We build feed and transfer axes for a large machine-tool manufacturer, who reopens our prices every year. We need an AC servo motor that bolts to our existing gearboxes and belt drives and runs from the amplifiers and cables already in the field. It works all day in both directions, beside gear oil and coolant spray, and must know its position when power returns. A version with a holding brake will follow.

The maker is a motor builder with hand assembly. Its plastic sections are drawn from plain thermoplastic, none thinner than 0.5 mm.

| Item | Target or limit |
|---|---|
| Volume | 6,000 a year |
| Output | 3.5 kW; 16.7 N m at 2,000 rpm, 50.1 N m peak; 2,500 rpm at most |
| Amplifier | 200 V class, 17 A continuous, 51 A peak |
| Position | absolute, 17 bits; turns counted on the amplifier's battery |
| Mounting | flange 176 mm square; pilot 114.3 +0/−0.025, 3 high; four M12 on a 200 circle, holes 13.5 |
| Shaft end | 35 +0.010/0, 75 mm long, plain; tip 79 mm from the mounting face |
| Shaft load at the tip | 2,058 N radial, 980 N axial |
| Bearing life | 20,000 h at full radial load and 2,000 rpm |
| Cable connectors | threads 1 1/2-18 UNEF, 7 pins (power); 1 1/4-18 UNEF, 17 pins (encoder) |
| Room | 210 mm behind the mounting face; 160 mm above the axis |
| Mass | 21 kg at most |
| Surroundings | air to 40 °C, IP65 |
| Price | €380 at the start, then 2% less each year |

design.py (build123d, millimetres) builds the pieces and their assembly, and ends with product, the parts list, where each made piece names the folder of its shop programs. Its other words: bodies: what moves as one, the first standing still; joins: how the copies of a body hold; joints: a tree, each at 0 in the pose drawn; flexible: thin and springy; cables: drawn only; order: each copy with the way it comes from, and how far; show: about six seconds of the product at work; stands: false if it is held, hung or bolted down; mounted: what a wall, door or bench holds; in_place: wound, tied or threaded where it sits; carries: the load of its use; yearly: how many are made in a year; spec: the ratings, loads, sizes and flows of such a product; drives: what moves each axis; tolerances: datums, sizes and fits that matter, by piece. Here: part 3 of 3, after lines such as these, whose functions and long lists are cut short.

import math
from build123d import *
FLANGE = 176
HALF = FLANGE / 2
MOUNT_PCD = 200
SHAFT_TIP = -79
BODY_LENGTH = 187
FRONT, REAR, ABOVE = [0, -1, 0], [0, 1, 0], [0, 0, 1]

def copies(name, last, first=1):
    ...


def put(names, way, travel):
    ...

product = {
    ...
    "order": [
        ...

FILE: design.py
        put(copies("Frame washer", 8, 5), REAR, 5),
        put(copies("Frame screw", 8, 5), REAR, 30),
        put("Earth terminal-1", ABOVE, 5),
        put("Earth washer-1", ABOVE, 5),
        put("Earth lock washer-1", ABOVE, 5),
        put("Earth screw-1", ABOVE, 12),
        put("Pedestal gasket-1", ABOVE, 12),
        put("Pedestal-1", ABOVE, 15),
        put("Power O-ring-1", ABOVE, 5),
        put("Power receptacle-1", ABOVE, 20),
        put(copies("Pedestal screw", 4), ABOVE, 60),
        put("@heat break", REAR, 10),
        put("Coupling cross-1", REAR, 10),
        put("@encoder", REAR, 10),
        put(copies("Encoder screw", 3), REAR, 45),
        put("Harness plug-1", ABOVE, 15),
        put("@encoder hood", REAR, 40),
        put(copies("Cover washer", 4), REAR, 40),
        put(copies("Cover screw", 4), REAR, 50),
        put("Label-1", [-1, 0, 0], 5),
    ],
    "show": [{"move": {"shaft": 90}, "seconds": 1}, {"move": {"shaft": -90}, "seconds": 1.5}, {"move": {"shaft": 1440}, "seconds": 3.5, "steady": True}],
    "stands": False,
    "mounted": ["Front bracket-1"],
    "carries": [{"on": ["Shaft-1"], "newtons": 2058}],
    "spec": {
        "size": [FLANGE, BODY_LENGTH - SHAFT_TIP, 229],
        "grams": 19000,
        "mates": [["Front bracket-1", f"PCD {MOUNT_PCD}"]],
        "volts": 200,
        "watts": 3500,
        "ip": 65,
        "loads": [{"on": "Shaft-1", "newtons": 2058, "way": [0, 0, -1], "at": [0, SHAFT_TIP, HALF]},
                  {"on": "Shaft-1", "newtons": 980, "way": REAR, "at": [0, SHAFT_TIP, HALF]}, {"joint": "shaft", "newton_metres": 50.1}],
    },
}
